We want our own flat-top plastic modular conveyor belt for bottling and packing lines. Customers buy the conveyor frames from us, then wait weeks for a belt from somebody else. We'd sell it in straight sections that join end to end, each adding 190.5 mm to the loop. Plan on 50,000 sections a year at a factory cost under 6 euros each.

It has to drop into frames that are already out there. The belt is 381 mm wide and runs between guides, so nothing may stick out at the edges. The sprockets have 19.05 mm pitch and 17 teeth at the smallest. Their teeth are 3.5 mm wide, need 6 mm of length at the hinge line, and stand in rows every 50.8 mm, the first one 25.4 mm from the right edge. The belt slides on strips 4.35 mm below the hinge line, carries goods 4.35 mm above it, and bends backwards over 50 mm return rollers. The top has to be closed, and bottles must slide across the joints without catching. Normal pull is 1,500 N. A jammed start can reach 10,000 N, and operators jog the belt backwards to clear jams. The halls are at about 20 °C and wet with soapy water. Keep a section under 750 g, because the drives are already sized. Fitters must be able to take rows out on the line with a 3 x 0.5 mm screwdriver and put the same parts back.

We're a plastics moulding shop. The longest piece our presses take is 170 mm. Four people do all the assembly by hand, and they have no welding or heating tools.

# The design

## What the frame fixes and what the pull asks

The frame fixes the width, the pitch and the 8.7 mm thickness, with the hinge line at half height. Ten rows of 19.05 mm give the 190.5 mm section. A 17-tooth sprocket bends each hinge 360/17 = 21.2° forward. The 50 mm roller bends it 2 × atan(9.525/29.35) = 36° backward.

The governing load is the jammed start: 10,000 N over 381 mm, or 26.2 N per mm of width (the program's load cases round this up to 30). Seven rows of teeth share it, 1,430 N each. I assume that the first tooth in mesh takes half of that, 715 N.

## Splitting a row that no press can mould

A 170 mm limit means at least three pieces a row. Three equal pieces of 127 mm would put every seam in line, and the belt would come apart into strips. I use two lengths, 152.4 and 76.2 mm. Rows run long, long, short and then short, long, long, so each seam is bridged by the rows ahead and behind. The centre piece is always a long one. Each edge needs a long and a short module, so there are five module shapes.

## Eye spacing set by the sprocket teeth

Measured from the centre piece's seam, teeth come at odd multiples of 25.4 mm in one row and at even ones in the next, so the hinge eyes must repeat in a whole fraction of 25.4 mm. At a quarter, 6.35 mm, a 4.5 mm gap for the tooth leaves an eye under 2 mm wide. At a half, 12.7 mm, the eyes grow to about 6 mm, and cooling time rises with thickness squared. That works against the cost aim. A third, 8.467 mm, gives eyes 4 mm wide at the top and gaps of 4.47 mm. With 1° of draft they are 3.85 and 4.62 mm at the hinge line.

Each front gap runs on under the deck as a lane for a tooth. Going forward, the tooth pushes the next row's eye, and the rod backs that eye. In reverse it pushes the module's cross spine. Up to the hinge line, that face is an arc of 8.1 mm radius about the rear hinge, so its distance from that hinge stays the same as the row turns. The lane is 19.05 − 4.35 − 8.1 = 6.6 mm long at the hinge line.

## Rod size and true pitch under pull

There are 42 rear eyes across the belt, counting the two halves at a seam as one. Shared evenly, each takes 238 N. The outermost eye is the worst place, because no eye stands nearer the edge. It may collect the pull of a 21.2 mm strip, 556 N.

A 4.6 mm rod in a 4.8 mm bore leaves walls of 1.95 mm above and below. The edge eye then sees 556/(2 × 1.95 × 3.85) = 37 MPa in its walls and 556/(4.6 × 3.85) = 31 MPa in bearing. A 5.6 mm rod with the same play would raise the wall stress to 50 MPa, and a 3.6 mm rod would raise the bearing to 40 MPa.

The 0.2 mm of play would lengthen every pitch when the belt pulls taut. I therefore set the bores 18.85 mm apart, and the taut pitch comes to 19.05 mm.

## A closed top that bends both ways

The deck is 2.2 mm thick over an open underside. A solid slab would weigh 190.5 × 381 × 8.7 mm × 1.41 g/cm³ = 890 g, over the limit. At each gap the deck ends in a lip that curves over the neighbour's eye and stops 2.7 mm from the hinge axis. Bending backward, the lip's under-edge, 4.7 mm from the axis, meets the next deck at about 57°. Bending forward, the undersides meet at about 100°. Seams have 0.25 mm chamfers, and the belt's edge has a shallow bevel, so that bottles slide across.

## Acetal modules, PET rods

Polypropylene is cheaper, but it yields near 30 MPa and the edge eye sees 37. Acetal yields at about 65 MPa and runs wet or dry on the strips.

Nine steel rods would weigh about 430 g against 76 g in PET, and would break the mass limit. Nylon swells in the wet: 1% on a 367 mm rod is 3.7 mm, more than its 2.4 mm of end play. PET hardly swells. The rods are cut from bought extruded stock, with a 0.5 mm chamfer at both ends to find the eyes.

## Keeping the rods in, and getting them out

Melted rod heads need a heating tool and can't be reused. A springy tongue moulded into the module would scrap the module when it broke. I choose a separate acetal clip, a flat lever that turns on a post in the belt's edge.

The edge modules end in a 14.7 mm knuckle with a keyhole. Its round end passes the rod, and its slot takes the clip. The clip goes in head first, its collar snaps onto the 2.2 mm post, and a quarter turn puts the head across the bore. A drifting rod presses the head against a web in the module, so the thrust cannot turn the clip open. I allow 20 N for that thrust, still to be tested.

A barb catches 0.6 mm behind the slot's end. A screwdriver fits the 0.55 mm gap beside the clip's tab and levers the barb free. The clip is symmetric about its middle plane, so one moulding turned over serves both edges.

## Moulding and assembly

At 250,000 to 500,000 a year for each module, injection moulding is the clear choice. Gaps and lanes widen toward the underside, so one core forms them. Two slides draw the bore pins out sideways, and on edge modules a slide also forms the keyhole. The clip's seat is open below for the same core. The clips, a million a year, come from a two-plate tool with 16 cavities, parted on the middle plane, with no undercut.

Assembly needs no tools. Lay three modules, mesh the next row into them, feed a rod through the keyhole, and repeat to ten rows. Then push in 20 clips and turn them shut. A section holds nine rods. The tenth hinge joins the next section and takes one more of the same rod.

## Check against the brief

- **Length, width, heights:** length and heights met, at 190.5 mm added and 4.35 mm above and below the hinge line. The width is still open: it is 381 mm with the seams closed, but side play in the eyes can open the two seams by almost 1 mm in all. Whether existing guides leave that room must be asked; if not, the modules must be narrower.
- **Edges:** met. Shut clips lie 0.3 mm inside the edge face. An open clip stands almost 3 mm out, so every clip must be checked before running.
- **Sprockets:** met, with lanes at least 4.5 mm wide and 100° of forward bend against 21.2°. The lanes are 6.6 mm long in a taut belt; where it is slack, rod play shortens them by up to 0.4 mm, to 6.2 against the 6 needed. Moulding tolerances must fit in that 0.2 mm.
- **Return rollers:** met, 57° against 36°.
- **Closed top:** met. Slits of about 0.23 mm remain beside each centred eye, and 0.36 mm under the lip.
- **Bottles over the joints:** to be tested. Each hinge leaves a groove about 2.7 mm wide and 0.9 mm deep, and the lip's edge is square. If bottles catch, it must be rounded.
- **1,500 N forward:** met. The edge eye sees 0.15 × 37 = 5.6 MPa, and even a threefold peak stays below acetal's fatigue strength of about 25 MPa.
- **10,000 N forward:** to be tested. Hand sums give 37 MPa in the edge eye. The rod sees 444/16.6 = 27 MPa of shear at the edge knuckle, and a driven eye 715/(3.5 × 4.6) = 44 MPa between tooth and rod, or 51 MPa where a seam that has opened by 0.47 mm splits that eye. Local peaks at the bore's edge are higher, and could pass yield if the edge eye does take its whole strip. Before release I must work out that eye's true share and peak; if it yields, it must be widened.
- **Reverse jog:** fine at 1,500 N, where the next estimate scales to 10 to 14 MPa. At 10,000 N I estimate 65 to 90 MPa in the lane's corner, at or above yield, so that case is missed. The spine cannot grow, with 0.2 mm to spare in a slack lane and the neighbouring row's eyes close behind. It stays open until you agree to limit the reverse pull to 5,000 N, for 33 to 45 MPa, on every frame that takes this belt, old ones included; I don't have your answer yet. The fitter would set it as the drive's torque limit in reverse before the belt runs: 5,000 N × 51.8 mm = 259 N·m at the shaft with 17-tooth sprockets. A frame whose drive has no such limit must not run this belt until it gets one, so there the belt does not simply drop in. Before release, a pull test at 5,000 N must show that the corner stays below yield.
- **Wet halls:** met. Acetal and PET resist soapy water at 20 °C, and neither swells much in it.
- **Mass:** likely met, at about 680 g, or 690 g with the joining rod, but not shown until weighed.
- **Screwdriver service:** to be tested. I estimate about 10 N to lever a clip free. Twisting the blade strains the finger more than levering does. With both its clips open, a rod is pushed in from one edge and drawn out at the other. That takes about 370 mm of free room beside the belt, so it must be done where the guides leave the edge open. I must still ask whether every frame has such a place; if not, a length of guide must be made removable there. Rows must come out in pairs, to keep the seams staggered.
- **Press limit:** met. The longest moulding is 152.4 mm.
- **Hand assembly:** to be tested. Nothing needs heat, but four people at 1,700 hours a year have about 8 minutes a section, for 59 pieces.
- **Cost:** not costed. Material, press time, moulds, rods and labour must be summed before release. The narrow eyes, the single clip for both edges and the plain cut rods serve it. The 3.9 mm ribs and the 3.35 mm roof over the clip are thicker than I like for cooling and sink. Their longer cooling time belongs in that sum, and the first mouldings must be checked for sink.

design.py (build123d, millimetres) builds the pieces and their assembly, and ends with product, the parts list, where each made piece names the folder of its shop programs. Its other words: bodies: what moves as one, the first standing still; joins: how the copies of a body hold; joints: a tree, each at 0 in the pose drawn; after: joints that move first; holds_by: the pair that keeps a setting, or hand, or load; lifted: off the floor for this move; stops: copies that meet at the end of a range; order: each copy with the way it comes from, and how far; show: about six seconds of the product at work; comes_out: pulls right out; part_of: the larger machine; limbs: a latch, tab or flap that bends as part of its piece; carries: the load of its use; yearly: how many are made in a year; spec: the ratings, loads, sizes and flows of such a product; turn: leaves its place by turning.

FILE: design.py
"""Flat-top modular conveyor belt: ten bricklaid rows on hinge rods, a turning clip at each rod end."""
from math import radians, sqrt, tan

from build123d import *


# Belt: it travels along x, and its right edge lies at y = 0
ROWS = 10
PITCH = 19.05
THICK = 8.7
AXIS = THICK / 2
SHORT = 76.2
LONG = 2 * SHORT
WIDTH = 2 * LONG + SHORT
SEAM_CHAMFER = 0.25
EDGE_BEVEL, EDGE_DROP, EDGE_CHAMFER = 1.5, 0.25, 0.4
DRAFT = 1
PULL = 30
SPROCKET_STEP = 50.8

# Hinge
STEP = SHORT / 9
EYE = 4
GAP = STEP - EYE
FIRST_EYE = 2  # steps from the belt's edge
RECESS_R = AXIS + 0.25
LIP = 2.7  # from the hinge axis to the deck's edge
RELIEF = 5.3  # the wall under the lip stands back from the eye
DECK = 2.2
CEILING = THICK - DECK
ROOT_R = 1.2  # at the root of an eye
BACK_BEND, FORWARD_BEND = 57, 100

# Rod
ROD_D = 4.6
ROD_L = 367
ROD_CHAMFER = 0.5
# The bores lie closer by the rod's play, so that the taut belt has the sprocket's pitch
PLAY = 0.2
BORE = ROD_D + PLAY
BORE_SPAN = PITCH - PLAY

# Every front gap runs on under the deck as a lane for 3.5 wide teeth of a 19.05 mm pitch sprocket
DRIVE_FACE_R, DRIVE_R = 8.1, 0.5

# Keyhole in the belt's edge
KEY_D, KEY_DEPTH = 5.2, 1.5
SLOT_L, SLOT_H, SLOT_R = 10.7, 3.6, 0.3
SILL = AXIS - KEY_D / 2
ROOF = SILL + SLOT_H

# The clip's post stands in the slot, from sill to roof
POST_X, POST_Y, POST_D = 13.2, 2.6, 2.2
SLOT_END = PITCH - SLOT_L - POST_X

# Clip, measured from its post: the collar and the finger's tab lie in the slot
CLIP_T = 3.4
CLIP_Z = SILL + SLOT_H / 2
COLLAR_D = 4.6
TAB = (-3.7, -1.7)
NOTCH, NOTCH_R = (-4.5, -1), 0.4  # in the tab's flank, for a 3 x 0.5 blade
# Its throat, head and latch finger
COLLAR_BORE, THROAT, THROAT_FLARE = 2.25, 1.9, 25
HEAD_L, HEAD_R, HEAD_BACK, HEAD_FACE = 5.5, 5.9, COLLAR_BORE / 2, 3.2
FINGER_R, FINGER_T, FINGER_ROOT = 4.15, 1.2, 78
BARB, BARB_LAND, BARB_RAMP = 0.6, 0.4, 1.6
CLIP_SWING, FINGER_BEND = 90, 11

# Clip seat, measured from the post, and the pocket that cores out the knuckle behind it
SEAT_PLAY, SEAT_STEP, SEAT_R, SEAT_DRAFT = 0.25, 4, 0.4, 0.5
WEB = COLLAR_D / 2 + 0.15
POCKET_X, POCKET_Y, POCKET_L, POCKET_W = 10.8, 11.3, 7, 2


def eye_gap(width, drive=False):
    """Room for an eye of the next row and its play, open toward -x; the deck's lip reaches over it.
    In a drive gap a tooth pushes that eye like a chain's roller or, in reverse, an arc about the other hinge."""
    lip = (LIP, AXIS + sqrt(RECESS_R**2 - (LIP - PLAY)**2))
    ledge = (PLAY + sqrt(RECESS_R**2 - (CEILING - AXIS)**2), CEILING)
    with BuildPart() as gap:
        with BuildSketch(Plane.XZ):
            with BuildLine():
                if drive:
                    wall, foot = PITCH - DRIVE_FACE_R, (PITCH - sqrt(DRIVE_FACE_R**2 - AXIS**2), 0)
                    RadiusArc(foot, (wall, AXIS), DRIVE_FACE_R)
                    Polyline((wall, AXIS), (wall, CEILING), ledge)
                else:
                    foot = (RELIEF + CEILING * tan(radians(DRAFT)), 0)
                    Polyline(foot, (RELIEF, CEILING), ledge)
                Polyline(lip, (LIP, THICK), (-RECESS_R, THICK), (-RELIEF, 0), foot)
                RadiusArc(lip, ledge, RECESS_R)
            make_face()
        extrude(amount=width / 2, both=True)
        draft(gap.faces().filter_by(Axis.Y), Plane.XY.offset(THICK), DRAFT)
        corners = gap.edges().filter_by_position(Axis.X, RELIEF, PITCH).filter_by(Plane.XY, reverse=True)
        fillet(corners, DRIVE_R if drive else ROOT_R)
    return gap.part


def eye_gaps(length, edge):
    """All gaps of a module, with the wide one behind an edge knuckle; a seam halves a rear eye and its drive gap."""
    plain, drive = eye_gap(GAP), eye_gap(GAP, drive=True)
    steps = range(FIRST_EYE if edge else 0, round(length / STEP) + 1)
    gaps = [Pos(PITCH, i * STEP) * Rot(Z=180) * drive for i in steps]
    gaps += [Pos(0, (i + 0.5) * STEP) * plain for i in steps[:-1]]
    return gaps + [eye_gap(2 * FIRST_EYE * STEP - EYE)] if edge else gaps


def clip_seat():
    """The room behind the post, open below. The shut head bears on the web, the open one on the step,
    and the barb on the slope behind the slot's end."""
    rear = SLOT_END - BARB - SEAT_PLAY
    with BuildPart() as seat:
        with BuildSketch(Pos(POST_X, POST_Y)):
            Circle(HEAD_R + SEAT_PLAY)
            with Locations((-HEAD_FACE, HEAD_BACK)):
                Rectangle(PITCH, PITCH, align=Align.MIN, mode=Mode.INTERSECT)
            Polygon((SLOT_END, 0), (WEB, 0), (WEB, SEAT_STEP), (rear, SEAT_STEP), (rear, SLOT_END - rear), align=None)
            fillet([vertices().sort_by(Axis.Y)[-1], vertices().sort_by(Axis.X)[-1], *vertices().group_by(Axis.X)[0]], SEAT_R)
        extrude(amount=ROOF)
        draft(seat.faces() - seat.faces().filter_by(Axis.Z), Plane.XY.offset(ROOF), SEAT_DRAFT)
    return seat.part


def keyhole():
    """The opening in the edge: round for the rod, a slot for the clip. Further in, a web parts the two."""
    with BuildPart() as key:
        with BuildSketch(Plane.XZ):
            with Locations((PITCH, AXIS)):
                Circle(KEY_D / 2)
            with Locations((PITCH - SLOT_L / 2, CLIP_Z)):
                Rectangle(SLOT_L, SLOT_H)
            fillet(vertices().group_by(Axis.X)[0], SLOT_R)
        extrude(amount=-POST_Y)
        with Locations((POST_X + WEB, KEY_DEPTH)):
            Box(PITCH, POST_Y, THICK, align=Align.MIN, mode=Mode.SUBTRACT)
    return key.part


def module_body(length, edge):
    """Deck, spine and eyes. The rear hinge axis lies at x = 0."""
    with BuildPart() as body:
        with BuildSketch(Plane.XZ):
            with Locations((PITCH / 2, AXIS)):
                SlotCenterToCenter(PITCH, THICK)
                with GridLocations(BORE_SPAN, 0, 2, 1):
                    Circle(BORE / 2, mode=Mode.SUBTRACT)
        extrude(amount=-length)
        if edge:
            chamfer(body.faces().sort_by(Axis.Y)[0].outer_wire().edges(), EDGE_CHAMFER)
        # Bevels let containers slide over the seams and the belt's edge
        run, drop = (EDGE_BEVEL, EDGE_DROP) if edge else (SEAM_CHAMFER, SEAM_CHAMFER)
        with BuildSketch(Plane.YZ.offset(-AXIS)):
            Polygon((0, THICK), (0, THICK - drop), (run, THICK), align=None)
            Polygon((length, THICK), (length - SEAM_CHAMFER, THICK), (length, THICK - SEAM_CHAMFER), align=None)
        extrude(amount=PITCH + THICK, dir=(1, 0, 0), mode=Mode.SUBTRACT)
        add(eye_gaps(length, edge), mode=Mode.SUBTRACT)
    return body.part


def make_centre_module():
    return module_body(LONG, edge=False)


def edge_module(length):
    """A right edge module: its knuckle holds the clip."""
    with BuildPart() as module:
        add(module_body(length, edge=True))
        add(clip_seat(), mode=Mode.SUBTRACT)
        add(keyhole(), mode=Mode.SUBTRACT)
        with BuildSketch(Pos(POST_X, POST_Y, ROOF)):
            Circle(POST_D / 2)
        extrude(amount=-ROOF, taper=SEAT_DRAFT)
        with BuildSketch(Pos(POCKET_X, POCKET_Y)):
            SlotOverall(POCKET_L, POCKET_W)
        extrude(amount=CEILING, taper=DRAFT, mode=Mode.SUBTRACT)
    return module.part


def make_long_right_module():
    return edge_module(LONG)


def make_short_right_module():
    return edge_module(SHORT)


def make_long_left_module():
    return mirror(edge_module(LONG), Plane.XZ)


def make_short_left_module():
    return mirror(edge_module(SHORT), Plane.XZ)


def make_clip():
    """A flat lever that snaps onto the post and turns about z; turned over, it serves the left edge."""
    inner, outer = FINGER_R - FINGER_T / 2, FINGER_R + FINGER_T / 2
    jaw = (sqrt(THROAT * (COLLAR_BORE - THROAT)), HEAD_BACK - THROAT)
    tip = Vector(SLOT_END - BARB, BARB)
    with BuildPart() as clip:
        with BuildSketch():
            with BuildLine(mode=Mode.PRIVATE):
                slit = CenterArc((0, 0), (inner + COLLAR_D / 2) / 2, FINGER_ROOT, 180 - FINGER_ROOT)
            # The head bars the bore
            Rectangle(HEAD_L, HEAD_FACE, align=Align.MIN)
            Circle(HEAD_R, mode=Mode.INTERSECT)
            # The finger curls from the head round the collar and ends in the tab
            Circle(outer)
            split(bisect_by=Plane.ZX)
            SlotArc(slit, inner - COLLAR_D / 2, mode=Mode.SUBTRACT)
            SlotCenterPoint((Vector(TAB) + (-FINGER_R, 0)) / 2, TAB, FINGER_T)
            # A blade in the notch bears on the tab's nose, and so turns the clip open
            with Locations(NOTCH):
                Circle(NOTCH_R, mode=Mode.SUBTRACT)
            # A push on the head wedges the barb's 45 degree flank in; only the tab draws it back
            Polygon(tip, tip + (FINGER_T, -FINGER_T), tip + (BARB_RAMP, BARB_LAND + BARB_RAMP), tip + (0, BARB_LAND), align=None)
            # The collar opens toward the head, square to the rod's thrust
            Circle(COLLAR_D / 2)
            Circle(COLLAR_BORE / 2, mode=Mode.SUBTRACT)
            Polygon((0, HEAD_BACK), jaw, Vector(jaw) + Vector(HEAD_R, 0).rotate(Axis.Z, -THROAT_FLARE),
                    (HEAD_R, HEAD_BACK), align=None, mode=Mode.SUBTRACT)
        extrude(amount=CLIP_T / 2, both=True)
    return clip.part


def make_rod():
    with BuildPart() as rod:
        with BuildSketch():
            Circle(ROD_D / 2)
        extrude(amount=ROD_L / 2, both=True)
        chamfer(rod.edges().filter_by(GeomType.CIRCLE), ROD_CHAMFER)
    return rod.part


ROW_X = [row * PITCH for row in range(ROWS)]
# The left edge has keyholes and clips like the right one
CLIP_PLACES = [Location((x + POST_X, y, CLIP_Z), (turn, 0, 0))
               for y, turn in ((POST_Y, 0), (WIDTH - POST_Y, 180)) for x in ROW_X]

if __name__ == "__main__":
    long_right, short_right = make_long_right_module(), make_short_right_module()
    long_left, short_left = make_long_left_module(), make_short_left_module()
    centre, rod, clip = make_centre_module(), make_rod(), make_clip()
    assembly = Compound(children=[
        *[Location((x, 0, 0)) * long_right for x in ROW_X[::2]],  # Long right module
        *[Location((x, 0, 0)) * short_right for x in ROW_X[1::2]],  # Short right module
        *[Location((x, SHORT if row % 2 else LONG, 0)) * centre for row, x in enumerate(ROW_X)],  # Centre module
        *[Location((x, WIDTH, 0)) * short_left for x in ROW_X[::2]],  # Short left module
        *[Location((x, WIDTH, 0)) * long_left for x in ROW_X[1::2]],  # Long left module
        *[Location((x, WIDTH / 2, AXIS), (90, 0, 0)) * rod for x in ROW_X[1:]],  # Rod
        *[place * clip for place in CLIP_PLACES],  # Clip
    ])


def row_modules(n):
    """The copies in row n, from right to left."""
    right, left = ("Long", "Short") if n % 2 else ("Short", "Long")
    return [f"{right} right module-{(n + 1) // 2}", f"Centre module-{n}", f"{left} left module-{(n + 1) // 2}"]


NUMBERS = range(1, ROWS + 1)
HINGES = NUMBERS[:-1]
# Each clip: its number, its row, the module that carries it, and the way it opens about z
CLIPS = [(n, n, row_modules(n)[0], 1) for n in NUMBERS] + [(ROWS + n, n, row_modules(n)[2], -1) for n in NUMBERS]
ROD_PLAY = (WIDTH - ROD_L) / 2 - POST_Y - HEAD_FACE
FINGER_BOX = [[-HEAD_R, -HEAD_R, -CLIP_T], [-WEB, HEAD_R, CLIP_T]]
FINGER_KNEE = Pos(-1.2, 4.8)  # the whole curl bends, and its free end turns about this point
ACETAL = {"material": "acetal (POM)", "finish": "#6b675f plastic"}

product = {
    "name": "Flat-top modular conveyor belt section",
    "yearly": 50000,
    "part_of": "belt conveyor",
    "pieces": {
        "Long right module": {"folder": "long_right_module", **ACETAL},
        "Short right module": {"folder": "short_right_module", **ACETAL},
        "Centre module": {"folder": "centre_module", **ACETAL},
        "Short left module": {"folder": "short_left_module", **ACETAL},
        "Long left module": {"folder": "long_left_module", **ACETAL},
        "Rod": {"folder": "rod", "material": "PET", "finish": "white plastic"},
        "Clip": {"folder": "clip", "material": "acetal (POM)", "finish": "#b5382e plastic"},
    },
    # In the two end rows, each module swings by itself until the next section's rod is in
    "bodies": {
        **{f"row {n}": row_modules(n) for n in NUMBERS},
        **{f"rod {n}": [f"Rod-{n}"] for n in HINGES},
        **{f"clip {c}": [f"Clip-{c}"] for c, *_ in CLIPS},
    },
    # The collar snaps round its post, which only keeps it there: it still turns
    "joins": [[f"Clip-{c}", module, "snap"] for c, _, module, _ in CLIPS],
    "joints": [
        # The hinges swing freely, led by sprockets and pull; a forward bend needs the belt off the floor
        *[{"name": f"hinge {n}", "type": "hinge", "on": f"row {n}", "moves": f"row {n + 1}",
           "at": [n * PITCH, WIDTH / 2, AXIS], "axis": [0, 1, 0], "range": [-BACK_BEND, FORWARD_BEND],
           "holds_by": "load", "lifted": True} for n in HINGES],
        # A blade in the slot's square end pushes the tab forward: that frees the barb, then turns the clip
        *[{"name": f"clip {c}", "type": "hinge", "on": f"row {n}", "moves": f"clip {c}",
           "at": list(CLIP_PLACES[c - 1].position), "axis": [0, 0, way], "range": [0, CLIP_SWING],
           "after": {f"finger {c}": FINGER_BEND}, "holds_by": [f"Clip-{c}", module]} for c, n, module, way in CLIPS],
        # A rod also turns freely, and with both its clips open is pushed out toward either edge
        *[{"name": f"rod {n}", "type": "slide", "on": f"row {n}", "moves": f"rod {n}", "comes_out": True,
           "at": [n * PITCH, WIDTH / 2, AXIS], "axis": [0, -1, 0], "range": [-ROD_PLAY, WIDTH],
           "after": {f"finger {n}": FINGER_BEND, f"clip {n}": CLIP_SWING}} for n in HINGES],
    ],
    "limbs": [{"name": f"finger {c}", "of": f"Clip-{c}", "box": FINGER_BOX, "axis": [0, 0, way],
               "at": list((CLIP_PLACES[c - 1] * FINGER_KNEE).position),
               "range": [0, FINGER_BEND]} for c, _, _, way in CLIPS],
    "stops": [
        *[{"joint": f"hinge {n}", "at": angle, "between": [f"Centre module-{n}", f"Centre module-{n + 1}"]}
          for n in HINGES for angle in (-BACK_BEND, FORWARD_BEND)],
        *[{"joint": f"clip {c}", "at": angle, "between": [f"Clip-{c}", module]}
          for c, _, module, _ in CLIPS for angle in (0, CLIP_SWING)],
        *[{"joint": f"rod {n}", "at": -ROD_PLAY, "between": [f"Rod-{n}", f"Clip-{ROWS + n}"]} for n in HINGES],
    ],
    # Each clip goes head first through its slot, snaps onto the post and is turned shut
    "order": [
        *[{"put": [module], "from": [0, 0, 1], "travel": PITCH} for module in row_modules(1)],
        *[step for n in HINGES for step in (
            *[{"put": [module], "from": [1, 0, 0], "travel": PITCH} for module in row_modules(n + 1)],
            {"put": [f"Rod-{n}"], "from": [0, -1, 0], "travel": WIDTH})],
        *[{"put": [f"Clip-{c}"], "from": [0, -way, 0], "travel": PITCH,
           "turn": {"at": list(CLIP_PLACES[c - 1].position), "axis": [0, 0, way], "angle": CLIP_SWING}}
          for c, _, _, way in CLIPS],
    ],
    "show": [
        {"move": {f"hinge {n}": -36 if n < 3 else 360 / 17 for n in HINGES if n != 3}, "seconds": 1.6},
        {"move": {f"hinge {n}": 0 for n in HINGES}, "seconds": 1.4},
        {"move": {"finger 5": FINGER_BEND, "finger 15": FINGER_BEND}, "seconds": 0.2},
        {"move": {"clip 5": CLIP_SWING, "clip 15": CLIP_SWING}, "seconds": 0.5},
        {"move": {"rod 5": WIDTH / 2}, "seconds": 1},
        {"move": {"rod 5": 0}, "seconds": 1},
        {"move": {"clip 5": 0, "clip 15": 0}, "seconds": 0.5},
        {"move": {"finger 5": 0, "finger 15": 0}, "seconds": 0.1},
    ],
    "carries": [{"on": [f"Centre module-{n}" for n in NUMBERS], "newtons": 150}],
    "spec": {
        "size": [ROWS * PITCH + THICK, WIDTH, THICK],
        "grams": 680,
        "loads": [*[{"on": module, "newtons": PULL * width, "way": [1, 0, 0]}
                    for module, width in zip(row_modules(ROWS), (SHORT, LONG, LONG))],
                  # The first tooth in mesh takes half of its sprocket's pull
                  {"on": "Centre module-2", "newtons": PULL * SPROCKET_STEP / 2, "way": [1, 0, 0],
                   "at": [PITCH - AXIS, SHORT + SPROCKET_STEP, AXIS]},
                  # A drifting rod
                  {"on": "Clip-1", "newtons": 20, "way": [0, -1, 0], "at": [PITCH - ROD_D / 4, POST_Y + HEAD_FACE, AXIS]}],
        "mates": [["Centre module-1", "belt sprocket, pitch 19.05"], [f"Centre module-{ROWS}", "hinge rod 4.6"]],
    },
}
